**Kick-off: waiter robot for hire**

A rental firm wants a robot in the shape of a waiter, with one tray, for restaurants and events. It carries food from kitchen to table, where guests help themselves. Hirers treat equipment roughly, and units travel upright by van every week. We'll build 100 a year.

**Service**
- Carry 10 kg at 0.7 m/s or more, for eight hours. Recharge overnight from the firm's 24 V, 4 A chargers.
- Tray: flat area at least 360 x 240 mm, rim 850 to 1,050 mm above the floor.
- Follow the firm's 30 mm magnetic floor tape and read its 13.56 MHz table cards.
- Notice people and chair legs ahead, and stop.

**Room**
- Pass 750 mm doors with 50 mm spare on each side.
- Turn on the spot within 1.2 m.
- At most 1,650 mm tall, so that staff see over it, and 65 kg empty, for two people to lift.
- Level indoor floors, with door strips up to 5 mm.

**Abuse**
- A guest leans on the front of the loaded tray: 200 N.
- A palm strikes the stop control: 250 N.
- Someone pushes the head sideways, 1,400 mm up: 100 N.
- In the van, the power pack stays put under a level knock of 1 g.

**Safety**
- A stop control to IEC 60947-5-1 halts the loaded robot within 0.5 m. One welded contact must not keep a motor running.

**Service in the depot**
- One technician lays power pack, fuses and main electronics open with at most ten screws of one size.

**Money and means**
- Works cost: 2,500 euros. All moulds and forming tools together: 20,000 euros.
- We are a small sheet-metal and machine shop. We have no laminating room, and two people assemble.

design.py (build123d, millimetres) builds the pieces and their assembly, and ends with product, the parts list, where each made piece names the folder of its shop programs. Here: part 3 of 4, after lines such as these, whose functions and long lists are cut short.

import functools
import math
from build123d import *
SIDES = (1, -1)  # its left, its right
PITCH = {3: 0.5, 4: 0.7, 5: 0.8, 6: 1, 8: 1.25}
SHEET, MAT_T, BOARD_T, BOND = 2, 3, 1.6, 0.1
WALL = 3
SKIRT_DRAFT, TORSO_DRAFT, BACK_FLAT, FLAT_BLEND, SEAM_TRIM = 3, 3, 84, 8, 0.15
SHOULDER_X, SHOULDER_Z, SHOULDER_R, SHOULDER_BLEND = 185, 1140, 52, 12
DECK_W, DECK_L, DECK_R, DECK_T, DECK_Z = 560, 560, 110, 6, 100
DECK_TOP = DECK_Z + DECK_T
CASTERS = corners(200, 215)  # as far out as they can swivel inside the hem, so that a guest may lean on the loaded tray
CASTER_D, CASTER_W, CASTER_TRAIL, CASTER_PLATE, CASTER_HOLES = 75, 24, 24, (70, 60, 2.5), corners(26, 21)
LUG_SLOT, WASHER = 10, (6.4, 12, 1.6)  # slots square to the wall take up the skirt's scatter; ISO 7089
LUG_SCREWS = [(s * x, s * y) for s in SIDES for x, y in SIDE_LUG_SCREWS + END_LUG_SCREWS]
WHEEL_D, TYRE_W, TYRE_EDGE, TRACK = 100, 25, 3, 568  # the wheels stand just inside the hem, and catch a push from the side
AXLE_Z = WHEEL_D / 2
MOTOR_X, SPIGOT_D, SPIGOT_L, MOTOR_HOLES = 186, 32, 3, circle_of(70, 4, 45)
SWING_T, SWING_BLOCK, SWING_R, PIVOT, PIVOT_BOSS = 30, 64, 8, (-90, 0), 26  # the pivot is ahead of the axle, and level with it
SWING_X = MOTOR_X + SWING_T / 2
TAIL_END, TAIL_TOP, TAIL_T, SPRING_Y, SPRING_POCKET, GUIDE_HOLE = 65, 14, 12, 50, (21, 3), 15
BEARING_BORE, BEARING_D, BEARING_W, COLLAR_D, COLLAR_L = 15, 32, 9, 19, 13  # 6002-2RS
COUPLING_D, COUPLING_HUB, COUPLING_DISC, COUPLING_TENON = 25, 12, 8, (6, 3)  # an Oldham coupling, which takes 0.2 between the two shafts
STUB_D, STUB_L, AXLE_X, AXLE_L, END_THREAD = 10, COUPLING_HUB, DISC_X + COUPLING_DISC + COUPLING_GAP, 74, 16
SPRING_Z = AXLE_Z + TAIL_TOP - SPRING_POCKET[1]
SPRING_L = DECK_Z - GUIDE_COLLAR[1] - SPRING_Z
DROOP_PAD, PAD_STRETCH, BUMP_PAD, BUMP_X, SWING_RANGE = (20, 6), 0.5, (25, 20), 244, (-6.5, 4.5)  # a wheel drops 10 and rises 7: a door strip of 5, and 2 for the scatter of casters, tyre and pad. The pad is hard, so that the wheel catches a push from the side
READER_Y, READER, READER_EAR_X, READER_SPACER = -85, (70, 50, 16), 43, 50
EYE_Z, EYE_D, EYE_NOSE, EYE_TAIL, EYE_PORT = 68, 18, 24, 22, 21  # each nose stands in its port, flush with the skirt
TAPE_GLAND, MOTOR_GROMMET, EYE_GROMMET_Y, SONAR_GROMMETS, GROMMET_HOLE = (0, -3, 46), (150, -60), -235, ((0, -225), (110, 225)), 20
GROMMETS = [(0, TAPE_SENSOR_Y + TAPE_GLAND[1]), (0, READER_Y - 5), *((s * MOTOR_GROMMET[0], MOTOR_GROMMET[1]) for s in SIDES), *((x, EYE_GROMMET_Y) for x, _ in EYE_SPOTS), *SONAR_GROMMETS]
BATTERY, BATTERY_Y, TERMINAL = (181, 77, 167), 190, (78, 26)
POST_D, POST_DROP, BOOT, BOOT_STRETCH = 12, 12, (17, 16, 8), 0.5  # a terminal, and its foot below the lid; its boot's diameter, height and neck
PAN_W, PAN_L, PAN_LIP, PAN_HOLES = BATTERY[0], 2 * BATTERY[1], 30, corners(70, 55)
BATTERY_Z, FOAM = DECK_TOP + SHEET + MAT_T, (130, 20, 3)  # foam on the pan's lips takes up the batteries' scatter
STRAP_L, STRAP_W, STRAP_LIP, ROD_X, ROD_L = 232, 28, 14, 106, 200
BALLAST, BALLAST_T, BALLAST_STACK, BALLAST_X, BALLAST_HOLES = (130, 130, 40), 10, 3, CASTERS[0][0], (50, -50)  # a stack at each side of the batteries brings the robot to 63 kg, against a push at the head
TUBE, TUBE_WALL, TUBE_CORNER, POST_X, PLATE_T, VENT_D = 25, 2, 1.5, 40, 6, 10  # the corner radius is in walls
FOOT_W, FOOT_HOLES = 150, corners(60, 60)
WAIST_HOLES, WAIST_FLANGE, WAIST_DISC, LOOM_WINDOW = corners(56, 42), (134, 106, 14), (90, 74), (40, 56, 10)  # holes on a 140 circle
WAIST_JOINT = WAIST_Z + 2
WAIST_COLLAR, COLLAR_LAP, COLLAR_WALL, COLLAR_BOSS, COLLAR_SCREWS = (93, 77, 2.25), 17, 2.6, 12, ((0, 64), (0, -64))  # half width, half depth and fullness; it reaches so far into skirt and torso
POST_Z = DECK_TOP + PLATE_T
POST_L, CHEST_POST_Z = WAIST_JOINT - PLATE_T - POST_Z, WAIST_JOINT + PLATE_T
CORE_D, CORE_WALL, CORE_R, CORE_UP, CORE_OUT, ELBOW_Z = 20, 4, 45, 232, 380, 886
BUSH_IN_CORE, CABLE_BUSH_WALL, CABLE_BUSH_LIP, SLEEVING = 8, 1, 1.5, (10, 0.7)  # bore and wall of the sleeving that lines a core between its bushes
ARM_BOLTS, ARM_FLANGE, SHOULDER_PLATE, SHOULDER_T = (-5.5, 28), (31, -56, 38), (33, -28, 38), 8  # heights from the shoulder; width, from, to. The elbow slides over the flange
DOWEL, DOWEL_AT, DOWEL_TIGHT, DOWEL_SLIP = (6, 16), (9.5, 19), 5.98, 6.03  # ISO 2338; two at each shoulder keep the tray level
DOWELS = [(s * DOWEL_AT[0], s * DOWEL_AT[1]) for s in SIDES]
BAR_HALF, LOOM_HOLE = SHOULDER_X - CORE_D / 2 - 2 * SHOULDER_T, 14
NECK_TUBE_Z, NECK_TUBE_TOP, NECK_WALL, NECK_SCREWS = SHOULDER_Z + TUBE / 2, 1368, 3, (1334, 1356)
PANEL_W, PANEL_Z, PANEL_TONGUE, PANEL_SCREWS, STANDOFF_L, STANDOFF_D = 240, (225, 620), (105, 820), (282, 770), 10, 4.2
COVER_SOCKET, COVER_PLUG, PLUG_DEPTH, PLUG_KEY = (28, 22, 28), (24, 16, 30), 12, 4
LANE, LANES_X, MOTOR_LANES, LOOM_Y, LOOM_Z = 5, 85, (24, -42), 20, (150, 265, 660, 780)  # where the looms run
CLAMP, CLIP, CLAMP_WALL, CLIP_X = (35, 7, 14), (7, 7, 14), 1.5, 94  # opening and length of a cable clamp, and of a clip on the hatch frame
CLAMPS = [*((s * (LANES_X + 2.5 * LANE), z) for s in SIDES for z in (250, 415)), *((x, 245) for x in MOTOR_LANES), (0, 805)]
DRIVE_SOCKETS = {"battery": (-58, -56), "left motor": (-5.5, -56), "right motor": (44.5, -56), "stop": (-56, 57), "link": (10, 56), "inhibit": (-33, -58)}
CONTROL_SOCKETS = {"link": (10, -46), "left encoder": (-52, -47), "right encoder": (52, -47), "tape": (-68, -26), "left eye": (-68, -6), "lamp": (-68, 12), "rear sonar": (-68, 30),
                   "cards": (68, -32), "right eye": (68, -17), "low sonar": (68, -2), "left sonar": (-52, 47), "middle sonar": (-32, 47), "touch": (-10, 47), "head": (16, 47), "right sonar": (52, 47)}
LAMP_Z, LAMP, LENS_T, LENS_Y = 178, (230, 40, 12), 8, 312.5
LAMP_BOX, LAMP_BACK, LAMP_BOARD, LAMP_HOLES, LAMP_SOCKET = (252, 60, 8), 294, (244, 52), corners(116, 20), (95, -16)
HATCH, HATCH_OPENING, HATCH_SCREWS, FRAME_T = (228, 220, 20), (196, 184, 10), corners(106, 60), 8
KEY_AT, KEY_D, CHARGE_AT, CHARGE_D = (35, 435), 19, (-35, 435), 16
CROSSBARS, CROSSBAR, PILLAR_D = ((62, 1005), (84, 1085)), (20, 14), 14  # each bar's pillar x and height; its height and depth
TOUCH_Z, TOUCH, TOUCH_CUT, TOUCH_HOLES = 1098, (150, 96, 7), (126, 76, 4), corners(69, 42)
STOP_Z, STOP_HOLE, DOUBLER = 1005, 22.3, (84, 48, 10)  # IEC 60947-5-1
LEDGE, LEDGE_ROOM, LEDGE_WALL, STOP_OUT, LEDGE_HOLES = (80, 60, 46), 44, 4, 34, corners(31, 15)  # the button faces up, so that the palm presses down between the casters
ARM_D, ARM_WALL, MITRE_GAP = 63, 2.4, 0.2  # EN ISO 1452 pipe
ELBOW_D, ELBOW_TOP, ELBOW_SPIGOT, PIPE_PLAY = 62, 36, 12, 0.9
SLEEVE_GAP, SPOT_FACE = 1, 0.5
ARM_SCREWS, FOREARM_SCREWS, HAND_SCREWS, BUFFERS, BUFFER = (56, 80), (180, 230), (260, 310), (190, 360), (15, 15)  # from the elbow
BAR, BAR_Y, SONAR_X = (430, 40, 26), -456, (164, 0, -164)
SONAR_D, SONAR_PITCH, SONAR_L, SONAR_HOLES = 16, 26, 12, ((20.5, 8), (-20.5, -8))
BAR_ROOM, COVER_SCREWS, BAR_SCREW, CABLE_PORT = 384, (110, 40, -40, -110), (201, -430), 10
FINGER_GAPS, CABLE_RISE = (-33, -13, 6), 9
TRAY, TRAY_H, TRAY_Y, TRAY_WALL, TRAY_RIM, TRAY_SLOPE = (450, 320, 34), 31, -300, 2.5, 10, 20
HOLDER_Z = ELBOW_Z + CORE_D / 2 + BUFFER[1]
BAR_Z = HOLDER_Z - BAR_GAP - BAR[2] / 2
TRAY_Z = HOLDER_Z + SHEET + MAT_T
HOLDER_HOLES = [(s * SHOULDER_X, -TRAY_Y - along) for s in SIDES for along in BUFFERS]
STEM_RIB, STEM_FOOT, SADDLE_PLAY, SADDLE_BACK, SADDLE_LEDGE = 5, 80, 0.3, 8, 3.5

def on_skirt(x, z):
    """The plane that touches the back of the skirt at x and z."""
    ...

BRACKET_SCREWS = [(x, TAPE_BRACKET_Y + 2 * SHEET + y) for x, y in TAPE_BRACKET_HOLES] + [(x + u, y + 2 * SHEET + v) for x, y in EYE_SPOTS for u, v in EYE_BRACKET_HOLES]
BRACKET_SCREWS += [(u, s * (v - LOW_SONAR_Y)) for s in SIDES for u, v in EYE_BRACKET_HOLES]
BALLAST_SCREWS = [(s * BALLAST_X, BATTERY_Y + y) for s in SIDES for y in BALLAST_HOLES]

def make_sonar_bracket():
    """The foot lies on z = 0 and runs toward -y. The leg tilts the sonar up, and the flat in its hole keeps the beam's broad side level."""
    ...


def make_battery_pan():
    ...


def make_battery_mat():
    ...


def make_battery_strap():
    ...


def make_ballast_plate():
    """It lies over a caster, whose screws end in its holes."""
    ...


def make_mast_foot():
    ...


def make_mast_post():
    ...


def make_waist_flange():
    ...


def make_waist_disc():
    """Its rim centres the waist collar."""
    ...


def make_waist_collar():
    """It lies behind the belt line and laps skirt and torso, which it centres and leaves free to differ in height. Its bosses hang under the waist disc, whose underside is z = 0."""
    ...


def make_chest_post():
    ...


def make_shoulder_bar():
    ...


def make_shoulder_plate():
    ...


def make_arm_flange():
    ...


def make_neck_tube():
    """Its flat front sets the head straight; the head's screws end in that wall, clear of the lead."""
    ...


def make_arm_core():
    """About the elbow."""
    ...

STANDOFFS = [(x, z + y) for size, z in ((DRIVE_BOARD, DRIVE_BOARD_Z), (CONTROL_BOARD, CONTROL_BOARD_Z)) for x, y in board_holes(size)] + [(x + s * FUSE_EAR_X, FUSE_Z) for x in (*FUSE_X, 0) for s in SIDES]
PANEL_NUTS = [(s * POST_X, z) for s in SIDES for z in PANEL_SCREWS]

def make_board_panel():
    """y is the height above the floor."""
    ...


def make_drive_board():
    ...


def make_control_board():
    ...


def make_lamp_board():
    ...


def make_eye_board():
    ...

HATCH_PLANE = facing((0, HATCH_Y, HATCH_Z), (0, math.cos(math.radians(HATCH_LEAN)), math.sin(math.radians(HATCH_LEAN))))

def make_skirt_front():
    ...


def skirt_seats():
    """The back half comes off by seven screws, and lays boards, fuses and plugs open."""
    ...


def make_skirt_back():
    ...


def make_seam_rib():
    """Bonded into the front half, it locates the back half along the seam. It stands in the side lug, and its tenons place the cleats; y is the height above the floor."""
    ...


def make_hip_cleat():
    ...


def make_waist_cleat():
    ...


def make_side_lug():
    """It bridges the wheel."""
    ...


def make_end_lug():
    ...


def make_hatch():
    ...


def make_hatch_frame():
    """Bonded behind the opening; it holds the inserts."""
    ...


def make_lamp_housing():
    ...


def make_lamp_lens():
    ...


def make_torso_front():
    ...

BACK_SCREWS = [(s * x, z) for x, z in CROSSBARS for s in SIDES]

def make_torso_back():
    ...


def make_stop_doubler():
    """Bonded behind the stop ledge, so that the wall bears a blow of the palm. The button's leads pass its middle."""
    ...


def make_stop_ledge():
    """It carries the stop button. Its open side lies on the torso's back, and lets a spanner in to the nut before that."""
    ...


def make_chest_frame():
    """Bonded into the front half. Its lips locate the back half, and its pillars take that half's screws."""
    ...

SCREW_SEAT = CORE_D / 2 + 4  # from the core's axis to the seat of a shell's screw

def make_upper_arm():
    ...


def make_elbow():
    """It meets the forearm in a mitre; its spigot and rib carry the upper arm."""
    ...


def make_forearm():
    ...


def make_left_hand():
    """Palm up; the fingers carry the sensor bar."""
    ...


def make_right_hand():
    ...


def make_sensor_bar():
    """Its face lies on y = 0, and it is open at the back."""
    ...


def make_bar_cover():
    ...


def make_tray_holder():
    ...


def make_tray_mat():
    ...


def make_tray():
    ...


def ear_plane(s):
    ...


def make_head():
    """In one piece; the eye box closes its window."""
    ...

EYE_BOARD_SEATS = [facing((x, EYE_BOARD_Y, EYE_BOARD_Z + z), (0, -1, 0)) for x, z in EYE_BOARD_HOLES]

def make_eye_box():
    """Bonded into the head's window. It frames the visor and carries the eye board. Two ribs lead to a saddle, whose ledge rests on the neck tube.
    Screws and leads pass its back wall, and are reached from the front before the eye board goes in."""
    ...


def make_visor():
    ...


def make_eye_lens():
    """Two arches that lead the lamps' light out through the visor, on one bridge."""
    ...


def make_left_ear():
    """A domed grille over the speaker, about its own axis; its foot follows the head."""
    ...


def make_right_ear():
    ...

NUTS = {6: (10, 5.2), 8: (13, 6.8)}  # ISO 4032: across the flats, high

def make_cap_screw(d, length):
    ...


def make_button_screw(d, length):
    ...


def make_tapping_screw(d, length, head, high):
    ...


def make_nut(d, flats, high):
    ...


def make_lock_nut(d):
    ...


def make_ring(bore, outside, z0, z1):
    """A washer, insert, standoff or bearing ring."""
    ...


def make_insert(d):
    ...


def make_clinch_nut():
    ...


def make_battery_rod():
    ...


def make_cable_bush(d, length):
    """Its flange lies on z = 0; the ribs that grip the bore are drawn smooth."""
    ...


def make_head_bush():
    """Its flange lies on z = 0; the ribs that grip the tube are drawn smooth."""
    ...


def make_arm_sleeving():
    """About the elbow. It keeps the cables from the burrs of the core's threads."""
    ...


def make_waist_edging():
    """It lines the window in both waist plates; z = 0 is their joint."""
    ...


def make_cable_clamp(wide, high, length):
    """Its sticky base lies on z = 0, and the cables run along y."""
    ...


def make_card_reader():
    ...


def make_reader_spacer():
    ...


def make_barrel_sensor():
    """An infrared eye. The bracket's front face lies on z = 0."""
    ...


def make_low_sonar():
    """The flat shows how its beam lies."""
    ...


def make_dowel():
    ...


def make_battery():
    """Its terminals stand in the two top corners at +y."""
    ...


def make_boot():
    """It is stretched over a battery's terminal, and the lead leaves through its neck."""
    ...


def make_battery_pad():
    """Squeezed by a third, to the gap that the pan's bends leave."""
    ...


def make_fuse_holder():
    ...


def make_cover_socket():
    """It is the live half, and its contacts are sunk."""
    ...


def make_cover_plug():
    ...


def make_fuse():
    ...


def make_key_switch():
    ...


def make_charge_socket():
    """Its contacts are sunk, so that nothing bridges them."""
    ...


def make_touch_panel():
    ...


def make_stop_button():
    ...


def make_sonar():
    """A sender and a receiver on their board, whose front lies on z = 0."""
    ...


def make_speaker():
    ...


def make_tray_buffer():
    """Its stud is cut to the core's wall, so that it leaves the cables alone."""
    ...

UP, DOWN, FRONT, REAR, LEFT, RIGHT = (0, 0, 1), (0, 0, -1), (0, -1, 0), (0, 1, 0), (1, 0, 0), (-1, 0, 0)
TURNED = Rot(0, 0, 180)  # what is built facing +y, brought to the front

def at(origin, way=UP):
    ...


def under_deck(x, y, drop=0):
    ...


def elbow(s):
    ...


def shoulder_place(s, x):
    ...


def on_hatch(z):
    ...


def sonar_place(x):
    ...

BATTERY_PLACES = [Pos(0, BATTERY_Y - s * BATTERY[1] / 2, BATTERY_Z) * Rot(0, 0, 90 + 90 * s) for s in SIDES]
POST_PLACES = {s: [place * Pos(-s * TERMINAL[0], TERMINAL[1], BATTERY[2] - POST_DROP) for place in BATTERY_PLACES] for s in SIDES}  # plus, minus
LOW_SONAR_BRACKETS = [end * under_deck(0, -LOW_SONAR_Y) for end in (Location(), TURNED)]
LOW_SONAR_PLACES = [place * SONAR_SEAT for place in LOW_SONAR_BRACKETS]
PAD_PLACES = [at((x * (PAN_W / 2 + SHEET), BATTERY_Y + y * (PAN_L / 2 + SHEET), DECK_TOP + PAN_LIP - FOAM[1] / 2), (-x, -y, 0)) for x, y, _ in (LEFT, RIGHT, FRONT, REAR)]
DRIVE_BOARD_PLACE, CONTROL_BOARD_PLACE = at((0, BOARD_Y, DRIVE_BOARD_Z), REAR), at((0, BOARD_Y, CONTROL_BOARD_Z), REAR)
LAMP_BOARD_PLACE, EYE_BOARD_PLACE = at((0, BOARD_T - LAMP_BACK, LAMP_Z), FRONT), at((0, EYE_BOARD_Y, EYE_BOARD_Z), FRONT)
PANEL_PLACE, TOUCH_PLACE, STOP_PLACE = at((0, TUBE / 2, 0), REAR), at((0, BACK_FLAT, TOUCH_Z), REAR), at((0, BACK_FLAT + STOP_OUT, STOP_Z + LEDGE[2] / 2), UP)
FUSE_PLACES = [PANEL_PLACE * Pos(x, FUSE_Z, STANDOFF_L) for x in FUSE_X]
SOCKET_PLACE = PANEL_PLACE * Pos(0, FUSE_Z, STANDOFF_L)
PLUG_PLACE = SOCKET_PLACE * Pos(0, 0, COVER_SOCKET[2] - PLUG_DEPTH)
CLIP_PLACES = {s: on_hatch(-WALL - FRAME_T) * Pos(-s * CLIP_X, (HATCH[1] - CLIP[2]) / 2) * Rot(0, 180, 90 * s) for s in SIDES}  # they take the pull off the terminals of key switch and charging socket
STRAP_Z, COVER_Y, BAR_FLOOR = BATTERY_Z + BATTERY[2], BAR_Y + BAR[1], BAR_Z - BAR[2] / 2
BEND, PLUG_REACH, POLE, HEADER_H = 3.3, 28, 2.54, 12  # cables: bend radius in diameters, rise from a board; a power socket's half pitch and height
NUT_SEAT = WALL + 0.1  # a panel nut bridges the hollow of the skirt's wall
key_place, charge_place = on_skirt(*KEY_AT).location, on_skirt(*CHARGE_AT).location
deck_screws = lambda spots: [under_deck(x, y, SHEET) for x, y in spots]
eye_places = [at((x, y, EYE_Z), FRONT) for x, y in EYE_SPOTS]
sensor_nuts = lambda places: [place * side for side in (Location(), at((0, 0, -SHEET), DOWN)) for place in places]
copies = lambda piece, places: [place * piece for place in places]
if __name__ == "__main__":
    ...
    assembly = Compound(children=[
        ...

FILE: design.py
        *copies(make_sonar_bracket(), LOW_SONAR_BRACKETS),  # Sonar bracket
        *copies(make_button_screw(4, 6), deck_screws(BRACKET_SCREWS)),  # Bracket screw
        *copies(make_barrel_sensor(), eye_places),  # Infrared sensor
        *copies(make_nut(EYE_D, 24, 4), sensor_nuts(eye_places)),  # Infrared sensor nut
        *copies(make_low_sonar(), LOW_SONAR_PLACES),  # Low sonar
        *copies(make_nut(EYE_D, 24, 4), sensor_nuts(LOW_SONAR_PLACES)),  # Low sonar nut
        *copies(make_reader_spacer(), [Pos(s * READER_EAR_X, READER_Y, DECK_Z) for s in SIDES]),  # Reader spacer
        Pos(0, READER_Y, DECK_Z - READER_SPACER) * make_card_reader(),  # Card reader-1
        *copies(make_button_screw(4, 10), [under_deck(s * READER_EAR_X, READER_Y, READER_SPACER + 3) for s in SIDES]),  # Reader screw

        Pos(0, BATTERY_Y, DECK_TOP) * make_battery_pan(),  # Battery pan-1
        *copies(make_button_screw(4, 6), [Pos(x, BATTERY_Y + y, DECK_TOP + SHEET) for x, y in PAN_HOLES]),  # Pan screw
        Pos(0, BATTERY_Y, DECK_TOP + SHEET) * make_battery_mat(),  # Battery mat-1
        *copies(make_battery_pad(), PAD_PLACES),  # Battery pad
        *copies(make_battery(), BATTERY_PLACES),  # Battery
        *copies(make_boot(), POST_PLACES[1]),  # Plus boot
        *copies(make_boot(), POST_PLACES[-1]),  # Minus boot
        *copies(make_battery_rod(), [Pos(s * ROD_X, BATTERY_Y, DECK_Z - 9 + ROD_L) for s in SIDES]),  # Strap rod
        Pos(0, BATTERY_Y, STRAP_Z) * make_battery_strap(),  # Battery strap-1
        *copies(make_nut(6, *NUTS[6]), [Pos(s * ROD_X, BATTERY_Y, z) for z in (DECK_TOP, DECK_Z - NUTS[6][1]) for s in SIDES]),  # Rod nut
        *copies(make_lock_nut(6), [Pos(s * ROD_X, BATTERY_Y, STRAP_Z + SHEET) for s in SIDES]),  # Strap nut
        *copies(make_ballast_plate(), [Pos(s * BALLAST_X, BATTERY_Y, DECK_TOP + k * BALLAST_T) for s in SIDES for k in range(BALLAST_STACK)]),  # Ballast plate
        *copies(make_cap_screw(6, 35), [Pos(x, y, DECK_TOP + BALLAST_STACK * BALLAST_T) for x, y in BALLAST_SCREWS]),  # Ballast screw

        Pos(0, 0, DECK_TOP) * make_mast_foot(),  # Mast foot-1
        *copies(make_mast_post(), [Pos(s * POST_X, 0, POST_Z) * TURNED for s in SIDES]),  # Mast post
        Pos(0, 0, POST_Z + POST_L) * make_waist_flange(),  # Waist flange-1
        *copies(make_cap_screw(8, 25), [Pos(x, y, POST_Z) for x, y in FOOT_HOLES]),  # Foot screw
        *copies(make_lock_nut(8), [under_deck(x, y) for x, y in FOOT_HOLES]),  # Foot nut
        PANEL_PLACE * make_board_panel(),  # Board panel-1
        *copies(make_clinch_nut(), [PANEL_PLACE * Pos(x, z, SHEET) for x, z in PANEL_NUTS]),  # Panel nut
        *copies(make_button_screw(4, 6), [PANEL_PLACE * at((x, z, -TUBE_WALL), DOWN) for x, z in PANEL_NUTS]),  # Panel screw
        *copies(make_ring(3, STANDOFF_D, 0, STANDOFF_L), [PANEL_PLACE * Pos(x, z) for x, z in STANDOFFS]),  # Standoff
        *copies(make_cable_clamp(*CLAMP), [at((x, TUBE / 2 + SHEET, z), REAR) for x, z in CLAMPS]),  # Cable clamp
        DRIVE_BOARD_PLACE * make_drive_board(),  # Drive board-1
        CONTROL_BOARD_PLACE * make_control_board(),  # Control board-1
        *copies(make_fuse_holder(), FUSE_PLACES),  # Fuse holder
        FUSE_PLACES[0] * Pos(0, 0, 10) * make_fuse(),  # Main fuse-1
        FUSE_PLACES[1] * Pos(0, 0, 10) * make_fuse(),  # Charging fuse-1
        SOCKET_PLACE * make_cover_socket(),  # Cover socket-1
        PLUG_PLACE * make_cover_plug(),  # Cover plug-1
        *copies(make_button_screw(3, 6), [PANEL_PLACE * Pos(x, z, STANDOFF_L + BOARD_T) for x, z in STANDOFFS]),  # Board screw

        TURNED * make_skirt_front(),  # Skirt front-1
        Location() * make_skirt_back(),  # Skirt back-1
        *copies(make_seam_rib(), [at((0, 0, 0), way) for way in (FRONT, REAR)]),  # Seam rib
        *copies(make_side_lug(), [Location(), TURNED]),  # Side lug
        *copies(make_end_lug(), [Location(), TURNED]),  # End lug
        *copies(make_hip_cleat(), [Location(), TURNED]),  # Hip cleat
        *copies(make_waist_cleat(), [Location(), TURNED]),  # Waist cleat
        *copies(make_insert(4), [seat.offset(-WALL - BOND).location for seat in skirt_seats()]),  # Skirt insert
        *copies(make_button_screw(4, 8), [seat.location for seat in skirt_seats()]),  # Skirt screw
        *copies(make_insert(6), [at((x, y, DECK_TOP), DOWN) for x, y in LUG_SCREWS]),  # Lug insert
        *copies(make_ring(*WASHER[:2], 0, WASHER[2]), [under_deck(x, y) for x, y in LUG_SCREWS]),  # Lug washer
        *copies(make_cap_screw(6, 16), [under_deck(x, y, WASHER[2]) for x, y in LUG_SCREWS]),  # Lug screw
        TURNED * make_lamp_housing(),  # Lamp housing-1
        at((0, -LENS_Y, LAMP_Z), FRONT) * make_lamp_lens(),  # Lamp lens-1
        *copies(make_insert(3), [at((x, -LAMP_BACK, LAMP_Z + z), REAR) for x, z in LAMP_HOLES]),  # Lamp insert
        LAMP_BOARD_PLACE * make_lamp_board(),  # Lamp board-1
        *copies(make_button_screw(3, 6), [at((x, BOARD_T - LAMP_BACK, LAMP_Z + z), REAR) for x, z in LAMP_HOLES]),  # Lamp screw
        on_hatch(-WALL - FRAME_T) * make_hatch_frame(),  # Hatch frame-1
        *copies(make_insert(4), [on_hatch(-WALL) * Pos(x, y) for x, y in HATCH_SCREWS]),  # Hatch insert
        *copies(make_cable_clamp(*CLIP), CLIP_PLACES.values()),  # Cable clip
        on_hatch(0) * make_hatch(),  # Hatch-1
        *copies(make_button_screw(4, 12), [on_hatch(WALL) * Pos(x, y) for x, y in HATCH_SCREWS]),  # Hatch screw
        key_place * make_key_switch(),  # Key switch-1
        key_place * Pos(0, 0, -NUT_SEAT - 3) * make_nut(KEY_D, 22, 3),  # Key switch nut-1
        charge_place * make_charge_socket(),  # Charge socket-1
        charge_place * Pos(0, 0, -NUT_SEAT - 3) * make_nut(CHARGE_D, 19, 3),  # Charge socket nut-1

        Pos(0, 0, WAIST_JOINT) * make_waist_disc(),  # Waist disc-1
        *copies(make_cap_screw(6, 12), [Pos(x, y, CHEST_POST_Z) for x, y in WAIST_HOLES]),  # Waist screw
        Pos(0, 0, WAIST_JOINT) * make_waist_edging(),  # Waist edging-1
        Pos(0, 0, WAIST_JOINT) * make_waist_collar(),  # Waist collar-1
        *copies(make_insert(4), [Pos(x, y, WAIST_JOINT) for x, y in COLLAR_SCREWS]),  # Collar insert
        *copies(make_button_screw(4, 12), [Pos(x, y, CHEST_POST_Z) for x, y in COLLAR_SCREWS]),  # Collar screw
        *copies(make_chest_post(), [Pos(s * POST_X, 0, CHEST_POST_Z) for s in SIDES]),  # Chest post
        at((-BAR_HALF, 0, SHOULDER_Z), LEFT) * make_shoulder_bar(),  # Shoulder bar-1
        *copies(make_shoulder_plate(), [shoulder_place(s, BAR_HALF) for s in SIDES]),  # Shoulder plate
        *copies(make_dowel(), [shoulder_place(s, BAR_HALF) * Pos(x, y) for s in SIDES for x, y in DOWELS]),  # Shoulder dowel
        Pos(0, 0, NECK_TUBE_Z) * make_neck_tube(),  # Neck tube-1
        at((0, 0, SHOULDER_Z - TUBE / 2), DOWN) * make_cable_bush(LOOM_HOLE, TUBE + 1),  # Neck bush-1
        Pos(0, 0, NECK_TUBE_TOP) * make_head_bush(),  # Head bush-1
        *copies(make_arm_core(), [elbow(s) for s in SIDES]),  # Arm core
        *copies(make_arm_sleeving(), [elbow(s) for s in SIDES]),  # Arm sleeving
        *copies(make_cable_bush(CORE_D - 2 * CORE_WALL, BUSH_IN_CORE), [elbow(s) * end for s in SIDES for end in (Pos(0, 0, CORE_UP), at((0, -CORE_OUT, 0), FRONT))]),  # Arm bush
        *copies(make_arm_flange(), [shoulder_place(s, BAR_HALF + SHOULDER_T) for s in SIDES]),  # Arm flange
        *copies(make_cap_screw(8, 16), [at((s * (BAR_HALF + 2 * SHOULDER_T), 0, SHOULDER_Z + z), (s, 0, 0)) for s in SIDES for z in ARM_BOLTS]),  # Shoulder screw
        *copies(make_elbow(), [elbow(s) for s in SIDES]),  # Elbow
        *copies(make_upper_arm(), [elbow(s) * Pos(0, 0, ELBOW_TOP) for s in SIDES]),  # Upper arm
        *copies(make_button_screw(4, 25), [elbow(s) * at((0, ARM_D / 2 - SPOT_FACE, z), REAR) for s in SIDES for z in ARM_SCREWS]),  # Upper arm screw
        *copies(make_forearm(), [elbow(s) * at((0, 0, 0), FRONT) for s in SIDES]),  # Forearm
        elbow(1) * at((0, 0, 0), FRONT) * make_left_hand(),  # Left hand-1
        elbow(-1) * at((0, 0, 0), FRONT) * make_right_hand(),  # Right hand-1
        *copies(make_button_screw(4, 8), [elbow(s) * at((0, -y, -SCREW_SEAT), DOWN) for s in SIDES for y in FOREARM_SCREWS + HAND_SCREWS]),  # Forearm screw

        Pos(0, BAR_Y, BAR_Z) * make_sensor_bar(),  # Sensor bar-1
        *copies(make_insert(4), [at((s * BAR_SCREW[0], BAR_SCREW[1], BAR_FLOOR), DOWN) for s in SIDES]),  # Bar insert
        *copies(make_button_screw(4, 10), [at((s * BAR_SCREW[0], BAR_SCREW[1], BAR_FLOOR - 4), DOWN) for s in SIDES]),  # Bar screw
        *copies(make_sonar(), [sonar_place(x) for x in SONAR_X]),  # Ultrasonic sensor
        *copies(make_tapping_screw(2.2, 6.5, 4, 1.6), [at((x + u, BAR_Y + SONAR_L + BOARD_T, BAR_Z + v), REAR) for x in SONAR_X for u, v in SONAR_HOLES]),  # Sonar screw
        at((0, COVER_Y, BAR_Z), REAR) * make_bar_cover(),  # Bar cover-1
        *copies(make_tapping_screw(2.9, 9.5, 5.5, 2.4), [at((x, COVER_Y + SHEET, BAR_Z), REAR) for x in COVER_SCREWS]),  # Cover screw
        *copies(make_tray_buffer(), [Pos(x, TRAY_Y + y, HOLDER_Z - BUFFER[1]) for x, y in HOLDER_HOLES]),  # Tray buffer
        Pos(0, TRAY_Y, HOLDER_Z) * make_tray_holder(),  # Tray holder-1
        *copies(make_button_screw(4, 6), [Pos(x, TRAY_Y + y, HOLDER_Z + SHEET) for x, y in HOLDER_HOLES]),  # Holder screw
        Pos(0, TRAY_Y, HOLDER_Z + SHEET) * make_tray_mat(),  # Tray mat-1
        Pos(0, TRAY_Y, TRAY_Z) * make_tray(),  # Tray-1

        TURNED * make_torso_front(),  # Torso front-1
        TURNED * make_chest_frame(),  # Chest frame-1
        *copies(make_insert(6), [at((s * POST_X, -TUBE / 2, z), REAR) for s in SIDES for _, z in CROSSBARS]),  # Chest insert
        *copies(make_cap_screw(6, 10), [at((s * POST_X, TUBE_WALL - TUBE / 2, z), REAR) for s in SIDES for _, z in CROSSBARS]),  # Chest screw
        *copies(make_insert(4), [at((x, BACK_FLAT - WALL, z), REAR) for x, z in BACK_SCREWS]),  # Back insert
        Location() * make_torso_back(),  # Torso back-1
        *copies(make_button_screw(4, 8), [at((x, BACK_FLAT, z), REAR) for x, z in BACK_SCREWS]),  # Back screw
        TOUCH_PLACE * make_touch_panel(),  # Touch panel-1
        *copies(make_button_screw(3, 8), [at((x, BACK_FLAT - WALL, TOUCH_Z + z), FRONT) for x, z in TOUCH_HOLES]),  # Touch panel screw
        STOP_PLACE * make_stop_button(),  # Stop button-1
        at((0, BACK_FLAT - 2 * WALL, STOP_Z), REAR) * make_stop_doubler(),  # Stop doubler-1
        Location() * make_stop_ledge(),  # Stop ledge-1
        *copies(make_insert(4), [at((x, BACK_FLAT, STOP_Z + z), FRONT) for x, z in LEDGE_HOLES]),  # Ledge insert
        *copies(make_button_screw(4, 12), [at((x, BACK_FLAT - 2 * WALL, STOP_Z + z), FRONT) for x, z in LEDGE_HOLES]),  # Ledge screw
        STOP_PLACE * Pos(0, 0, -2 * WALL - 5) * make_nut(22, 27, 5),  # Stop button nut-1

        Location() * make_head(),  # Head-1
        Location() * make_eye_box(),  # Eye box-1
        Location() * make_visor(),  # Visor-1
        Location() * make_eye_lens(),  # Eye lens-1
        *copies(make_insert(3), [seat.location for seat in EYE_BOARD_SEATS]),  # Eye board insert
        EYE_BOARD_PLACE * make_eye_board(),  # Eye board-1
        *copies(make_button_screw(3, 6), [seat.offset(BOARD_T).location for seat in EYE_BOARD_SEATS]),  # Eye board screw
        ear_plane(1).location * make_left_ear(),  # Left ear-1
        ear_plane(-1).location * make_right_ear(),  # Right ear-1
        *copies(make_speaker(), [ear_plane(s).offset(2).location for s in SIDES]),  # Speaker

        *copies(make_button_screw(4, 8), [at((0, -TUBE / 2 - STEM_RIB, z), FRONT) for z in NECK_SCREWS]),  # Neck screw
    ])

    WHITE, STEEL, ALLOY, BLACK = "#f4f3f0 paint", "mild steel S235", "aluminium 6061-T6", "black plastic"
    MADE = {
        (STEEL, "dark grey paint"): ["Deck", "Mast foot", "Mast post", "Waist flange", "Waist disc", "Chest post", "Shoulder bar", "Shoulder plate", "Neck tube", "Battery pan", "Battery strap", "Ballast plate"],
        (STEEL, "zinc steel"): ["Bearing cap", "Arm flange"],
        ("structural steel S355", "zinc steel"): ["Arm core"],
        ("steel C45", "blackened steel"): ["Axle"],
        ("stainless steel 303", "stainless steel"): ["Pivot pin"],
        ("free-cutting steel 11SMnPb30", "zinc steel"): ["Spring guide", "Wheel spacer"],
        ("spring steel", "blackened steel"): ["Spring"],
        (ALLOY, "aluminium"): ["Swing arm", "Bearing housing", "Pivot fork"],
        ("aluminium 5052-H32", "aluminium"): ["Tape bracket", "Corner bracket", "Sonar bracket", "Board panel"],
        ("aluminium 5052-H32", "#3a3740 paint"): ["Tray holder"],
        ("rubber NBR", "black rubber"): ["Droop pad", "Battery mat", "Tray mat"],
        ("ABS", WHITE): ["Skirt front", "Skirt back", "Hatch", "Torso front", "Torso back"],
        ("ABS", "white plastic"): ["Seam rib", "Hatch frame", "Bar cover", "Stop doubler"],
        ("ABS", "#55505a plastic"): ["Tray"],
        ("PA6", WHITE): ["Head"],
        ("PVC", WHITE): ["Upper arm"],
        ("PA12", WHITE): ["Elbow", "Forearm", "Left hand", "Right hand", "Sensor bar"],
        ("PA12", "#5a5250 paint"): ["Left ear", "Right ear"],
        ("PA12", "#400a16 paint"): ["Eye box"],
        ("PETG", "white plastic"): ["Side lug", "End lug", "Hip cleat", "Waist cleat", "Lamp housing", "Chest frame", "Waist collar"],
        ("PETG", WHITE): ["Stop ledge"],
        ("resin", "#400a16 plastic"): ["Visor"],
        ("acrylic", "#eaf4ff plastic"): ["Lamp lens"],
        ("resin", "#ff5a68 plastic"): ["Eye lens"],
        ("FR4", "green"): ["Drive board", "Control board", "Lamp board", "Eye board"],
    }
    STANDARD = {
        "ISO7380 M3x6": ["Bearing cap screw", "Board screw", "Lamp screw", "Eye board screw"], "ISO7380 M3x8": ["Touch panel screw"],
        "ISO7380 M4x6": ["Bracket screw", "Pan screw", "Panel screw", "Holder screw"],
        "ISO7380 M4x8": ["Tape sensor screw", "Forearm screw", "Back screw", "Skirt screw", "Neck screw"], "ISO7380 M4x10": ["Reader screw", "Bar screw"], "ISO7380 M4x12": ["Hatch screw", "Collar screw", "Ledge screw"], "ISO7380 M4x25": ["Upper arm screw"],
        "ISO7380 M6x10": ["Caster screw"], "ISO7380 M6x12": ["Fork screw"], "ISO7380 M6x16": ["Wheel screw"], "ISO4762 M5x45": ["Motor screw"],
        "ISO4762 M6x12": ["Guide screw", "Waist screw"], "ISO4762 M6x16": ["Lug screw"], "ISO7089 M6": ["Lug washer"], "ISO4762 M6x10": ["Chest screw"], "ISO4762 M6x35": ["Ballast screw"],
        "ISO4762 M8x16": ["Shoulder screw"], "ISO4762 M8x25": ["Foot screw"], "ISO4026 M4x5": ["Coupling set screw"],
        "TAPPING 2.2x6.5": ["Sonar screw"], "TAPPING 2.9x9.5": ["Cover screw"], f"ROD M6x{ROD_L}": ["Strap rod"], "ISO4032 M6": ["Rod nut"], "ISO7040 M6": ["Strap nut"], "ISO7040 M8": ["Foot nut"],
        "INSERT M3x4": ["Lamp insert", "Eye board insert"], "INSERT M4x6": ["Hatch insert", "Bar insert", "Back insert", "Skirt insert", "Collar insert", "Ledge insert"], "INSERT M6x8": ["Lug insert", "Chest insert"],
        f"STANDOFF M3x{STANDOFF_L}": ["Standoff"], "CLINCH M4": ["Clinch nut", "Panel nut"], "DIN6799 8": ["Pivot clip"], f"ISO2338 {DOWEL[0]}x{DOWEL[1]}": ["Shoulder dowel"],
        "BEARING 6002": ["Bearing inner ring", "Bearing outer ring"],
    }

    def thread(male, d, z0, z1, spots=((0, 0),), pitch=None):
        return [{"male": male, "d": d, "pitch": pitch or PITCH[d], "from": [x, y, z0], "to": [x, y, z1]} for x, y in spots]

    def unit(name, material, finish, grams, threads=()):
        return {"bought": name, "material": material, "finish": finish, "grams": grams, **({"threads": threads} if threads else {})}

    GEARMOTOR = "geared DC motor 24 V 25 W, 60 mm, 20:1, 150 rpm, 1.47 N m, with a two-channel Hall encoder built on its rotor"
    WHEEL = f"drive wheel {WHEEL_D} x {TYRE_W}, polyurethane on aluminium, bore {BEARING_BORE} H7 with keyway, 100 kg"
    CASTER = "swivel castor 75 x 24, top plate, polyurethane, 60 kg"
    UNITS = {
        "Gearmotor": unit(GEARMOTOR, "steel", "#8d9196 paint", 1520, thread(False, 5, 0, -12, MOTOR_HOLES)),
        "Gearmotor shaft": unit(GEARMOTOR, "steel", "steel", 21),
        "Coupling": unit(f"Oldham coupling hub {COUPLING_D}, bore {STUB_D} H7 with keyway, 4 N m", "aluminium", "aluminium", 14,
                         [{"male": False, "d": 4, "pitch": PITCH[4], "from": [0, -COUPLING_D / 2, COUPLING_HUB / 2], "to": [0, -STUB_D / 2, COUPLING_HUB / 2]}]),
        "Coupling disc": unit(f"Oldham coupling disc {COUPLING_D}, 4 N m", "acetal (POM)", BLACK, 4),
        "Wheel hub": unit(WHEEL, "aluminium", "aluminium", 210),
        "Tyre": unit(WHEEL, "TPU", "#30302f plastic", 68),
        "Bump pad": unit(f"polyurethane bumper {BUMP_PAD[0]} x {BUMP_PAD[1]}, 90 Shore A, M6 stud", "TPU", "black rubber", 17, thread(True, 6, 0, DECK_T)),
        "Caster plate": unit(CASTER, "steel", "zinc steel", 130),
        "Caster fork": unit(CASTER, "steel", "zinc steel", 150),
        "Caster wheel": unit(CASTER, "PP", "grey plastic", 90),
        "Coupling key": unit("parallel key DIN 6885 A 3 x 3 x 8", "steel", "steel", 0.5),
        "Wheel key": unit("parallel key DIN 6885 A 5 x 5 x 14", "steel", "steel", 3),
        "Wheel washer": unit("washer DIN 440 6.6 x 22 x 2", "steel", "zinc steel", 5),
        "Guide washer": unit("washer DIN 440 6.6 x 22 x 2", "steel", "zinc steel", 5),
        "Pivot bush": unit("flanged plain bush 10 x 12 x 10, PTFE lined", "bronze", "bronze", 4),
        "Grommet": unit("rubber grommet 20 x 16 x 6", "rubber", "black rubber", 3),
        "Neck bush": unit("ribbed cable bush 14 x 26", "PA6", BLACK, 2),
        "Head bush": unit("ribbed square tube end cable bush 19 x 5", "PA6", BLACK, 1),
        "Arm sleeving": {**unit("soft PVC sleeving 10 x 0.7", "PVC", BLACK, 17), "flexible": True},
        "Waist edging": unit("rubber edging strip for 12 mm plate, 175 long", "rubber", "black rubber", 6),
        "Cable clamp": unit("self-adhesive flat cable clamp 35 x 7", "PA6", "grey plastic", 2),
        "Cable clip": unit("self-adhesive cable clip 7", "PA6", "grey plastic", 1),
        "Arm bush": unit("ribbed tube end cable bush 12 x 8", "PA6", BLACK, 1),
        "Tray buffer": unit("rubber buffer 15 x 15, M4 stud and M4 socket", "rubber", "black rubber", 7, thread(True, 4, 0, -CORE_WALL) + thread(False, 4, BUFFER[1], BUFFER[1] - 6)),
        "Reader spacer": unit("hexagon spacer M4 x 50, male and female", "brass", "brass", 16, thread(True, 4, 0, 6) + thread(False, 4, -READER_SPACER, 10 - READER_SPACER)),
        "Tape sensor": unit("magnetic guide sensor 165 mm, 12 V 0.5 W", "ABS", BLACK, 250),
        "Card reader": unit("RFID card reader 13.56 MHz, 12 V 0.8 W", "ABS", BLACK, 70),
        "Infrared sensor": unit("infrared proximity sensor M18, 5 V 0.1 W", "ABS", "dark grey plastic", 25, thread(True, EYE_D, 4 - EYE_TAIL, EYE_NOSE, pitch=1)),
        "Infrared sensor nut": unit("lock nut M18 x 1", "PA6", BLACK, 2, thread(False, EYE_D, 0, 4, pitch=1)),
        "Low sonar": unit("ultrasonic range sensor, parking-aid type, M18 with a flat, 58 kHz, beam 80 degrees wide and 35 high, 5 V 0.1 W", "ABS", "white plastic", 25, thread(True, EYE_D, 4 - EYE_TAIL, EYE_NOSE, pitch=1)),
        "Low sonar nut": unit("lock nut M18 x 1", "PA6", BLACK, 2, thread(False, EYE_D, 0, 4, pitch=1)),
        "Ultrasonic sensor": unit("ultrasonic range sensor 40 kHz, 5 V 0.1 W", "FR4", "#26222c plastic", 9),
        "Battery": unit("sealed lead-acid battery 12 V 22 Ah", "ABS", BLACK, 6200),
        "Plus boot": unit(f"insulating terminal boot {POST_D}, red", "silicone", "red rubber", 3),
        "Minus boot": unit(f"insulating terminal boot {POST_D}, black", "silicone", "black rubber", 3),
        "Cover socket": unit("keyed power socket, 6 poles, finger-safe, 32 V 30 A", "PA6", BLACK, 25),
        "Cover plug": unit("keyed power plug, 6 poles, 32 V 30 A", "PA6", "grey plastic", 18),
        "Battery pad": unit(f"self-adhesive foam strip {FOAM[0]} x {FOAM[1]} x {FOAM[2]}", "foam", "black rubber", 1),
        "Fuse holder": unit("blade fuse holder 32 V 30 A", "PA6", BLACK, 18),
        "Main fuse": unit("blade fuse 32 V 15 A", "PA6", "blue plastic", 2),
        "Charging fuse": unit("blade fuse 32 V 5 A", "PA6", "#c89b62 plastic", 2),
        "Key switch": unit("key switch 19 mm, 24 V 20 A", "zinc", "chrome", 45, thread(True, KEY_D, 0, -14, pitch=1)),
        "Key switch nut": unit("panel nut M19 x 1", "brass", "chrome", 4, thread(False, KEY_D, 0, 3, pitch=1)),
        "Charge socket": unit("charging socket GX16, 3 poles (plus, minus, drive inhibit), female, 29 V 5 A", "zinc", "chrome", 12, thread(True, CHARGE_D, 0, -11, pitch=1)),
        "Charge socket nut": unit("panel nut M16 x 1", "brass", "chrome", 3, thread(False, CHARGE_D, 0, 3, pitch=1)),
        "Touch panel": unit("serial touch panel 5 inch, 12 V 2.5 W", "ABS", BLACK, 260, thread(False, 3, 0, 6, TOUCH_HOLES)),
        "Stop button": unit("emergency stop button 22 mm, latching, two normally closed direct-opening contacts wired in series, 24 V 3 A", "PA6", "red plastic", 55, thread(True, 22, 0, -14, pitch=1.5)),
        "Stop button nut": unit("panel nut M22 x 1.5", "PA6", BLACK, 3, thread(False, 22, 0, 5, pitch=1.5)),
        "Speaker": unit("loudspeaker 40 mm, 4 ohm 2 W", "steel", BLACK, 14),
    }

    def n(name, *numbers):
        return [f"{name}-{k}" for k in numbers or (1,)]

    def all_of(name, count):
        return n(name, *range(1, count + 1))

    def share(name, k, each):
        """The k-th run of so many copies."""
        return n(name, *range((k - 1) * each + 1, k * each + 1))

    def joined(how, firsts, seconds):
        return [[a, b, how] for a in firsts for b in seconds]

    def put(names, way=None, travel=30):
        return {"put": names, **({"from": list(way), "travel": travel} if way else {})}

    def group(name, *steps):
        return {"group": name, "steps": list(steps)}

    DRIVES = ((1, 1, "left"), (2, -1, "right"))
    CASTER_NAMES = [f"{side} {end} caster" for side in ("left", "right") for end in ("rear", "front")]
    bodies, joints, joins, stops, springs, order = {"chassis": n("Deck")}, [], [], [], [], [put(n("Deck"))]

    order += [put(all_of("Grommet", len(GROMMETS)), UP, 10), put(n("Pivot fork", 1, 2) + n("Spring guide", 1, 2) + n("Bump pad", 1, 2), DOWN), put(all_of("Fork screw", 4), DOWN, 45), put(n("Guide screw", 1, 2), UP)]
    for k, s, side in DRIVES:
        out, inward, swing, wheel = (s, 0, 0), (-s, 0, 0), f"{side} swing arm", f"{side} wheel"
        one = lambda *names: [f"{name}-{k}" for name in names]
        bearing = lambda j: n("Bearing inner ring", j) + n("Bearing outer ring", j)
        bodies[swing] = one("Swing arm", "Gearmotor", "Bearing housing", "Bearing cap") + share("Pivot bush", k, 2) + share("Motor screw", k, 4) + share("Bearing cap screw", k, 3) + n("Bearing outer ring", k, k + 2)
        bodies[wheel] = one("Axle", "Gearmotor shaft", "Coupling disc", "Wheel spacer", "Wheel key", "Wheel hub", "Tyre", "Wheel washer", "Wheel screw")
        bodies[wheel] += [copy for name in ("Coupling", "Coupling key", "Coupling set screw", "Bearing inner ring") for copy in n(name, k, k + 2)]
        joints += [{"name": f"{side} suspension", "type": "hinge", "on": "chassis", "moves": swing, "at": [s * SWING_X, PIVOT[0], AXLE_Z + PIVOT[1]], "axis": LEFT, "range": SWING_RANGE},
                   {"name": wheel, "type": "hinge", "on": swing, "moves": wheel, "at": [s * TRACK / 2, 0, AXLE_Z], "axis": LEFT}]
        stops += [{"joint": f"{side} suspension", "at": end, "between": one(*pair)} for end, pair in zip(SWING_RANGE, (("Swing arm", "Droop pad"), ("Bearing housing", "Bump pad")))]
        springs += [{"copy": f"Spring-{k}", "from": ["chassis", [s * SWING_X, SPRING_Y, SPRING_Z + SPRING_L]], "to": [swing, [s * SWING_X, SPRING_Y, SPRING_Z]]}]
        joins += joined("press", n("Bearing inner ring", k, k + 2) + n("Coupling key", k + 2) + one("Wheel key"), one("Axle")) + joined("press", share("Pivot bush", k, 2), one("Swing arm"))
        joins += [[*one("Coupling key", "Gearmotor shaft"), "press"], [*one("Pivot clip", "Pivot pin"), "snap"], [*one("Droop pad", "Spring guide"), "press"]]
        order += [
            group(f"{side} axle", put(one("Axle")), put(bearing(k), inward, 35), put(bearing(k + 2), out, 35), put(n("Coupling key", k + 2), UP, 10), put(n("Coupling", k + 2), inward, 25), put(n("Coupling set screw", k + 2), DOWN, 10)),
            group(f"{side} hub unit", put(one("Bearing housing")), put([f"@{side} axle"], out, 75), put(one("Bearing cap"), out), put(share("Bearing cap screw", k, 3), out, 15)),
            group(f"{side} motor", put(one("Gearmotor", "Gearmotor shaft")), put(one("Coupling key"), (0, -s, 0), 10), put(one("Coupling"), out, 25), put(one("Coupling set screw"), (0, s, 0), 10), put(one("Coupling disc"), out, 10)),
            group(f"{side} drive", put(one("Swing arm")), put(n("Pivot bush", 2 * k - 1), out, 15), put(n("Pivot bush", 2 * k), inward, 15), put([f"@{side} motor"], inward, 40), put([f"@{side} hub unit"], out, 35),
                  put(share("Motor screw", k, 4), out, 50), put(one("Wheel spacer"), out), put(one("Wheel key"), UP, 10), put(one("Wheel hub", "Tyre"), out, 35), put(one("Wheel washer"), out, 10), put(one("Wheel screw"), out, 20)),
            put(one("Spring"), DOWN, 80), put([f"@{side} drive"], DOWN, 110), put(one("Pivot pin"), out, 50), put(one("Pivot clip"), DOWN, 20),
            put(one("Droop pad"), DOWN, 15), put(one("Guide washer"), DOWN, 10), put(n("Guide screw", k + 2), DOWN, 15),
        ]
    for k, (name, (x, y)) in enumerate(zip(CASTER_NAMES, CASTERS), 1):
        bodies[f"{name} fork"], bodies[f"{name} wheel"] = n("Caster fork", k), n("Caster wheel", k)
        joints += [{"name": f"{name} swivel", "type": "hinge", "on": "chassis", "moves": f"{name} fork", "at": [x, y, DECK_Z - 13], "axis": UP},
                   {"name": f"{name} wheel", "type": "hinge", "on": f"{name} fork", "moves": f"{name} wheel", "at": [x, y + CASTER_TRAIL, CASTER_D / 2], "axis": LEFT}]
        order += [put([f"Caster {part}-{k}" for part in ("plate", "fork", "wheel")], DOWN), put(share("Caster screw", k, 4), DOWN, 12)]

    joins += (
        # MIG fillet welds
        joined("weld", n("Mast post", 1, 2), n("Mast foot") + n("Waist flange")) + joined("weld", n("Chest post", 1, 2), n("Waist disc") + n("Shoulder bar"))
        + joined("weld", n("Shoulder plate", 1, 2) + n("Neck tube"), n("Shoulder bar")) + [[f"Arm flange-{k}", f"Arm core-{k}", "weld"] for k in (1, 2)]
        # Methacrylate adhesive
        + joined("glue", n("Seam rib", 1, 2) + n("Side lug", 1, 2) + n("Hip cleat", 1, 2) + n("Waist cleat", 1, 2) + n("End lug", 2) + n("Lamp housing"), n("Skirt front"))
        + joined("glue", n("Hatch frame"), n("Skirt back")) + joined("glue", n("Lamp lens"), n("Lamp housing")) + joined("glue", n("Chest frame"), n("Torso front"))
        + joined("glue", n("Stop doubler"), n("Torso back")) + joined("glue", n("Eye box"), n("Head")) + joined("glue", n("Eye lens"), n("Visor"))
        + joined("glue", n("Visor"), n("Eye box")) + joined("glue", n("Left ear") + n("Right ear"), n("Head")) + [[f"Speaker-{k}", f"{side.capitalize()} ear-1", "glue"] for k, _, side in DRIVES]
        + joined("glue", n("Tray mat"), n("Tray holder")) + joined("glue", all_of("Cable clamp", len(CLAMPS)), n("Board panel")) + joined("glue", all_of("Battery pad", 4), n("Battery pan"))
        + joined("glue", n("Cable clip", 1, 2), n("Hatch frame"))
        + [[f"Lug insert-{k}", lug_name, "press"] for k, lug_name in enumerate(n("Side lug", 1, 1) + n("End lug", 1, 1) + n("Side lug", 2, 2) + n("End lug", 2, 2), 1)]
        + [[f"Skirt insert-{k}", holder, "press"] for k, holder in enumerate(n("Side lug", 1, 2) + n("Hip cleat", 1, 2) + n("Waist cleat", 1, 2) + n("End lug"), 1)]
        + joined("press", all_of("Lamp insert", 4), n("Lamp housing")) + joined("press", all_of("Hatch insert", 4), n("Hatch frame")) + joined("press", all_of("Bar insert", 2), n("Sensor bar"))
        + joined("press", all_of("Chest insert", 4) + all_of("Back insert", 4), n("Chest frame")) + joined("press", all_of("Eye board insert", 2), n("Eye box"))
        + joined("press", all_of("Standoff", len(STANDOFFS)) + all_of("Panel nut", 4), n("Board panel")) + joined("press", all_of("Clinch nut", 2), n("Tape bracket"))
        + joined("press", n("Main fuse"), n("Fuse holder")) + joined("press", n("Charging fuse"), n("Fuse holder", 2)) + joined("press", n("Cover plug"), n("Cover socket"))
        + [[f"{pole} boot-{k}", f"Battery-{k}", "press"] for pole in ("Plus", "Minus") for k in (1, 2)] + joined("press", all_of("Collar insert", 2), n("Waist collar")) + joined("press", all_of("Ledge insert", 4), n("Stop ledge"))
        + joined("press", n("Neck bush"), n("Shoulder bar")) + joined("press", n("Head bush"), n("Neck tube")) + [[bush, f"Arm core-{k}", "press"] for k in (1, 2) for bush in share("Arm bush", k, 2)]
        + [[dowel, f"Shoulder plate-{k}", "press"] for k in (1, 2) for dowel in share("Shoulder dowel", k, 2)]
        + joined("snap", all_of("Grommet", len(GROMMETS)), n("Deck")) + joined("snap", n("Waist edging"), n("Waist flange")) + joined("rests", n("Tray"), n("Tray mat"))
    )

    key_way, charge_way = on_skirt(*KEY_AT).z_dir, on_skirt(*CHARGE_AT).z_dir
    at_seat = lambda name, k: put(n(name, k), skirt_seats()[k - 1].z_dir, 15)
    order += [
        group("tape bracket", put(n("Tape bracket")), put(n("Clinch nut", 1, 2), REAR, 10), put(n("Tape sensor"), FRONT), put(n("Tape sensor screw", 1, 2), FRONT, 15)),
        put(["@tape bracket"], DOWN), put(n("Corner bracket", 1, 2) + n("Sonar bracket", 1, 2) + n("Reader spacer", 1, 2), DOWN), put(all_of("Bracket screw", len(BRACKET_SCREWS)), DOWN, 10),
        put(n("Infrared sensor", 1, 2), FRONT), put(n("Infrared sensor nut", 1, 2), FRONT), put(n("Infrared sensor nut", 3, 4), REAR, 25),
        *(step for k, way in enumerate((Plane(place).z_dir for place in LOW_SONAR_PLACES), 1) for step in (put(n("Low sonar", k), way, 25), put(n("Low sonar nut", k), way, 25), put(n("Low sonar nut", k + 2), -way, 25))),
        group("lower mast", put(n("Mast foot")), put(n("Mast post", 1, 2), UP), put(n("Waist flange"), UP)),
        put(["@lower mast"], UP), put(all_of("Foot screw", 4), UP, 25), put(all_of("Foot nut", 4), DOWN, 15), put(n("Card reader"), DOWN), put(n("Reader screw", 1, 2), DOWN, 15),
        group("board panel", put(n("Board panel")), put(all_of("Standoff", len(STANDOFFS)), FRONT, 15), put(all_of("Panel nut", 4) + all_of("Cable clamp", len(CLAMPS)), REAR, 15),
              put(n("Drive board") + n("Control board") + n("Fuse holder", 1, 2) + n("Cover socket"), REAR), put(all_of("Board screw", len(STANDOFFS)), REAR, 10)),
        put(["@board panel"], REAR), put(all_of("Panel screw", 4), FRONT, 35),
        put(n("Battery pan"), UP), put(all_of("Pan screw", 4), UP, 10), put(n("Battery mat"), UP), put(all_of("Battery pad", 4), UP),
        put(n("Strap rod", 1, 2), UP, 20), put(n("Rod nut", 1, 2), UP, 195), put(n("Rod nut", 3, 4), DOWN, 15),
        put(n("Battery"), UP), put(n("Battery", 2), UP), put(n("Battery strap"), UP), put(n("Strap nut", 1, 2), UP, 15), put(n("Plus boot", 1, 2) + n("Minus boot", 1, 2), UP, 15),
        *(put(n("Ballast plate", k, k + BALLAST_STACK), UP) for k in range(1, BALLAST_STACK + 1)), put(all_of("Ballast screw", len(BALLAST_SCREWS)), UP, 40),
        group("lamp", put(n("Lamp housing")), put(all_of("Lamp insert", 4), REAR, 10), put(n("Lamp board"), REAR), put(all_of("Lamp screw", 4), REAR, 10)),
        group("hatch frame", put(n("Hatch frame")), put(all_of("Hatch insert", 4), HATCH_PLANE.z_dir, 10), put(n("Cable clip", 1, 2), -HATCH_PLANE.z_dir, 10)),
        *(group(f"side lug {k}", put(n("Side lug", k)), put(share("Lug insert", 2 * k - 1, 2), DOWN, 12), at_seat("Skirt insert", k)) for k in (1, 2)),
        *(group(f"{name.lower()} {k}", put(n(name, k)), at_seat("Skirt insert", first + k)) for name, first in (("Hip cleat", 2), ("Waist cleat", 4)) for k in (1, 2)),
        group("rear lug", put(n("End lug")), put(n("Lug insert", 3, 4), DOWN, 12), at_seat("Skirt insert", 7)), group("front lug", put(n("End lug", 2)), put(n("Lug insert", 7, 8), DOWN, 12)),
        group("skirt front", put(n("Skirt front")), put(["@lamp"], REAR), put(n("Lamp lens"), FRONT), put(["@front lug"], REAR), *(put([f"@side lug {k}"], REAR, 85) for k in (1, 2)),
              *(put(n("Seam rib", k), (-s, 0, 0)) for k, s, _ in DRIVES), *(put([f"@{name} cleat {k}"], (-s, 0, 0), 45) for name in ("hip", "waist") for k, s, _ in DRIVES)),
        put(["@skirt front"], FRONT, 360), put(["@rear lug"], UP), *(put(all_of(name, len(LUG_SCREWS)), DOWN, 90) for name in ("Lug washer", "Lug screw")),
        group("waist collar", put(n("Waist collar")), put(n("Collar insert", 1, 2), UP)),
        group("upper mast", put(n("Waist disc")), put(n("Chest post", 1, 2), UP), put(n("Shoulder bar"), UP), put(n("Shoulder plate"), LEFT), put(n("Shoulder plate", 2), RIGHT), put(n("Neck tube"), UP),
              *(put(share("Shoulder dowel", k, 2), (s, 0, 0), 15) for k, s, _ in DRIVES), put(n("Neck bush"), DOWN), put(n("Head bush"), UP, 10),
              put(["@waist collar"], DOWN), put(n("Collar screw", 1, 2), UP)),
        put(["@upper mast"], UP), put(all_of("Waist screw", 4), UP, 15), put(n("Waist edging"), UP, 20),
    ]
    for k, s, side in DRIVES:
        order += [
            group(f"{side} core", put(n("Arm core", k)), put(n("Arm flange", k), (-s, 0, 0)), {**put(n("Arm sleeving", k)), "in_place": "threaded"},
                  put(n("Arm bush", 2 * k - 1), UP, 70), put(n("Arm bush", 2 * k), FRONT, 15)),
            group(f"{side} arm", put([f"@{side} core"]), put(n("Elbow", k), UP, 330), put(n("Upper arm", k), UP, 270), put(share("Upper arm screw", k, 2), REAR), put(n("Forearm", k), FRONT, 420),
                  put(n(f"{side.capitalize()} hand"), FRONT, 150), put(share("Forearm screw", k, 4), DOWN), put(share("Tray buffer", k, 2), UP)),
            put([f"@{side} arm"], (s, 0, 0)), put(share("Shoulder screw", k, 2), (s, 0, 0), 20),
        ]
    order += [
        # The leads of sonars and head are fed through arms and neck, small plug first, while the torso is open
        group("sensor bar", put(n("Sensor bar")), put(n("Bar insert", 1, 2), DOWN, 10), put(all_of("Ultrasonic sensor", 3), REAR, 45), put(all_of("Sonar screw", 6), REAR, 40),
              put(n("Bar cover"), REAR), put(all_of("Cover screw", 4), REAR, 15)),
        put(["@sensor bar"], UP), put(n("Bar screw", 1, 2), DOWN, 20),
        group("chest frame", put(n("Chest frame")), put(all_of("Chest insert", 4) + all_of("Back insert", 4), REAR, 12)),
        group("torso front", put(n("Torso front")), put(["@chest frame"], REAR, 60)),
        put(["@torso front"], FRONT, 130), put(all_of("Chest screw", 4), REAR, 40),
        group("stop ledge", put(n("Stop ledge")), put(all_of("Ledge insert", 4), FRONT, 10), put(n("Stop button nut"), FRONT, 75), put(n("Stop button"), UP, 50)),
        group("torso back", put(n("Torso back")), put(n("Stop doubler"), FRONT), put(n("Touch panel"), REAR, 50), put(all_of("Touch panel screw", 4), FRONT, 15),
              put(["@stop ledge"], REAR), put(all_of("Ledge screw", 4), FRONT, 15)),
        put(["@torso back"], REAR, 110), put(all_of("Back screw", 4), REAR, 15),
        *(group(f"{side} ear", put(n(f"{side.capitalize()} ear")), put(n("Speaker", k), -ear_plane(s).z_dir)) for k, s, side in DRIVES),
        group("visor", put(n("Visor")), put(n("Eye lens"), REAR, 45)),
        group("eye box", put(n("Eye box")), put(n("Eye board insert", 1, 2), FRONT)),
        group("head", put(n("Head")), put(["@eye box"], FRONT, 110), *(put([f"@{side} ear"], ear_plane(s).z_dir) for _, s, side in DRIVES)),
        # The leads hang out of the eye box, and are plugged into the eye board in front of the face
        put(["@head"], UP, 140), put(n("Neck screw", 1, 2), FRONT, 100), put(n("Eye board"), FRONT, 45), put(n("Eye board screw", 1, 2), FRONT), put(["@visor"], FRONT, 45),
        put(n("Tray holder"), UP), put(all_of("Holder screw", 4), UP, 10), put(n("Tray mat"), UP),
        group("skirt back", put(n("Skirt back")), put(["@hatch frame"], FRONT), put(n("Key switch"), key_way, 40), put(n("Key switch nut"), -key_way, 35),
              put(n("Charge socket"), charge_way), put(n("Charge socket nut"), -charge_way, 20)),
        put(["@skirt back"], REAR, 330), *(at_seat("Skirt screw", k) for k in range(1, len(skirt_seats()) + 1)),
        # The plug and then the fuses go in through the hatch, in plain sight over the batteries, so that nothing is joined live
        put(n("Cover plug"), REAR, 280), put(n("Main fuse") + n("Charging fuse"), REAR, 280),
        put(n("Hatch"), REAR), put(all_of("Hatch screw", 4), HATCH_PLANE.z_dir, 15), put(n("Tray"), UP),
    ]

    def cable(d, colour, *spots, start_on="chassis"):
        """Straight runs, rounded at each corner; a fourth number is that corner's radius. The first bend hangs free if it starts on another body."""
        points = [Vector(*tuple(spot)[:3]) for spot in spots]
        ways = [(b - a).normalized() for a, b in zip(points, points[1:])]
        through = [(points[0], ways[0])]
        for spot, corner, before, after in zip(spots[1:], points[1:], ways, ways[1:]):
            cut = max(d, (*spot, BEND * d)[3] * math.tan(math.radians(before.get_angle(after)) / 2))
            through += [(corner - before * cut, before), (corner + after * cut, after)]
        through = [*through, (points[-1], ways[-1])]
        if start_on != "chassis":
            del through[1:3]
        return {"d": d, "finish": f"{colour} rubber", "through": [["chassis" if k else start_on, [round(v, 2) for v in p], [round(v, 4) for v in way]] for k, (p, way) in enumerate(through)]}

    def out_of(place, x, y, z, reach):
        """A terminal on a piece, and the point so far out along the piece's z."""
        return [(place * Pos(x, y, z + step)).position for step in (0, reach)]

    def into(place, x, y, z, reach):
        return out_of(place, x, y, z, reach)[::-1]

    def to_drive(socket, pole=0, reach=PLUG_REACH, rise=0):
        return into(DRIVE_BOARD_PLACE, DRIVE_SOCKETS[socket][0] + pole, DRIVE_SOCKETS[socket][1], BOARD_T + rise, reach - rise)

    def to_control(socket, reach=PLUG_REACH):
        return into(CONTROL_BOARD_PLACE, *CONTROL_SOCKETS[socket], BOARD_T, reach)

    def up_the_panel(s, lane, socket):
        """From over the deck, up through the clamps at one edge of the board panel, to a socket of the control board."""
        x, low, (front, plug) = s * (LANES_X + LANE * lane), LOOM_Z[0] + 2 * LANE * lane, to_control(socket)
        return [(x, -LOOM_Y, low), (x, LOOM_Y, low + 15), (x, LOOM_Y, front.Z - 40), (x, front.Y, front.Z), front, plug]

    def from_above(lane, socket):
        """Through the waist's window and out to a socket of the control board."""
        front, plug = to_control(socket)
        return [(LANE * lane, LOOM_Y, LOOM_Z[3]), (front.X, front.Y, LOOM_Z[2]), front, plug]

    def up_the_arm(s, shift, lane, z):
        """From the sensor bar through hand and arm core, and behind the shoulder bar to the mast."""
        x, port = s * (SHOULDER_X + shift), ELBOW_Z + CABLE_RISE
        return [(x, COVER_Y - 10, port), (x, COVER_Y + 14, port), (x, -CORE_OUT - 6, ELBOW_Z), (x, 0, ELBOW_Z, CORE_R), (x + 2 * s, 0, z), (x + 2 * s, LOOM_Y, z), (LANE * lane, LOOM_Y, z)]

    def over_the_deck(x, y):
        """From a low sensor's tail up through its grommet."""
        return [(x, y + EYE_TAIL, EYE_Z), (x, EYE_GROMMET_Y, EYE_Z), (x, EYE_GROMMET_Y, 150)]

    def battery_post(k, s, reach):
        return out_of(BATTERY_PLACES[k], s * TERMINAL[0], TERMINAL[1], BATTERY[2] - 2, reach)

    def fuse_tab(k, s, z, reach):
        return out_of(FUSE_PLACES[k] * at((14 * s, z, 11), (s, 0, 0)), 0, 0, 0, reach)

    def socket_tab(way, x, reach):
        """A terminal in one side of the cover's socket."""
        return out_of(SOCKET_PLACE * at((way[0] * COVER_SOCKET[0] / 2, way[1] * COVER_SOCKET[1] / 2, 11), way), x, 0, 0, reach)

    def service_loop(s, tail):
        """From the cover's plug over the batteries, down in a loop beside them, and through a clip to the key switch or the charging socket."""
        clip = [(CLIP_PLACES[s] * Pos(0, y, CLAMP_WALL + CLIP[1] / 2)).position for y in (-50, 24)]
        return [*out_of(PLUG_PLACE, -4 * s, 0, COVER_PLUG[2], 52), (s * 25, 165, 370), (s * 150, 130, 370), (s * 170, 110, 190), (s * 180, 230, 190), *clip, *tail]
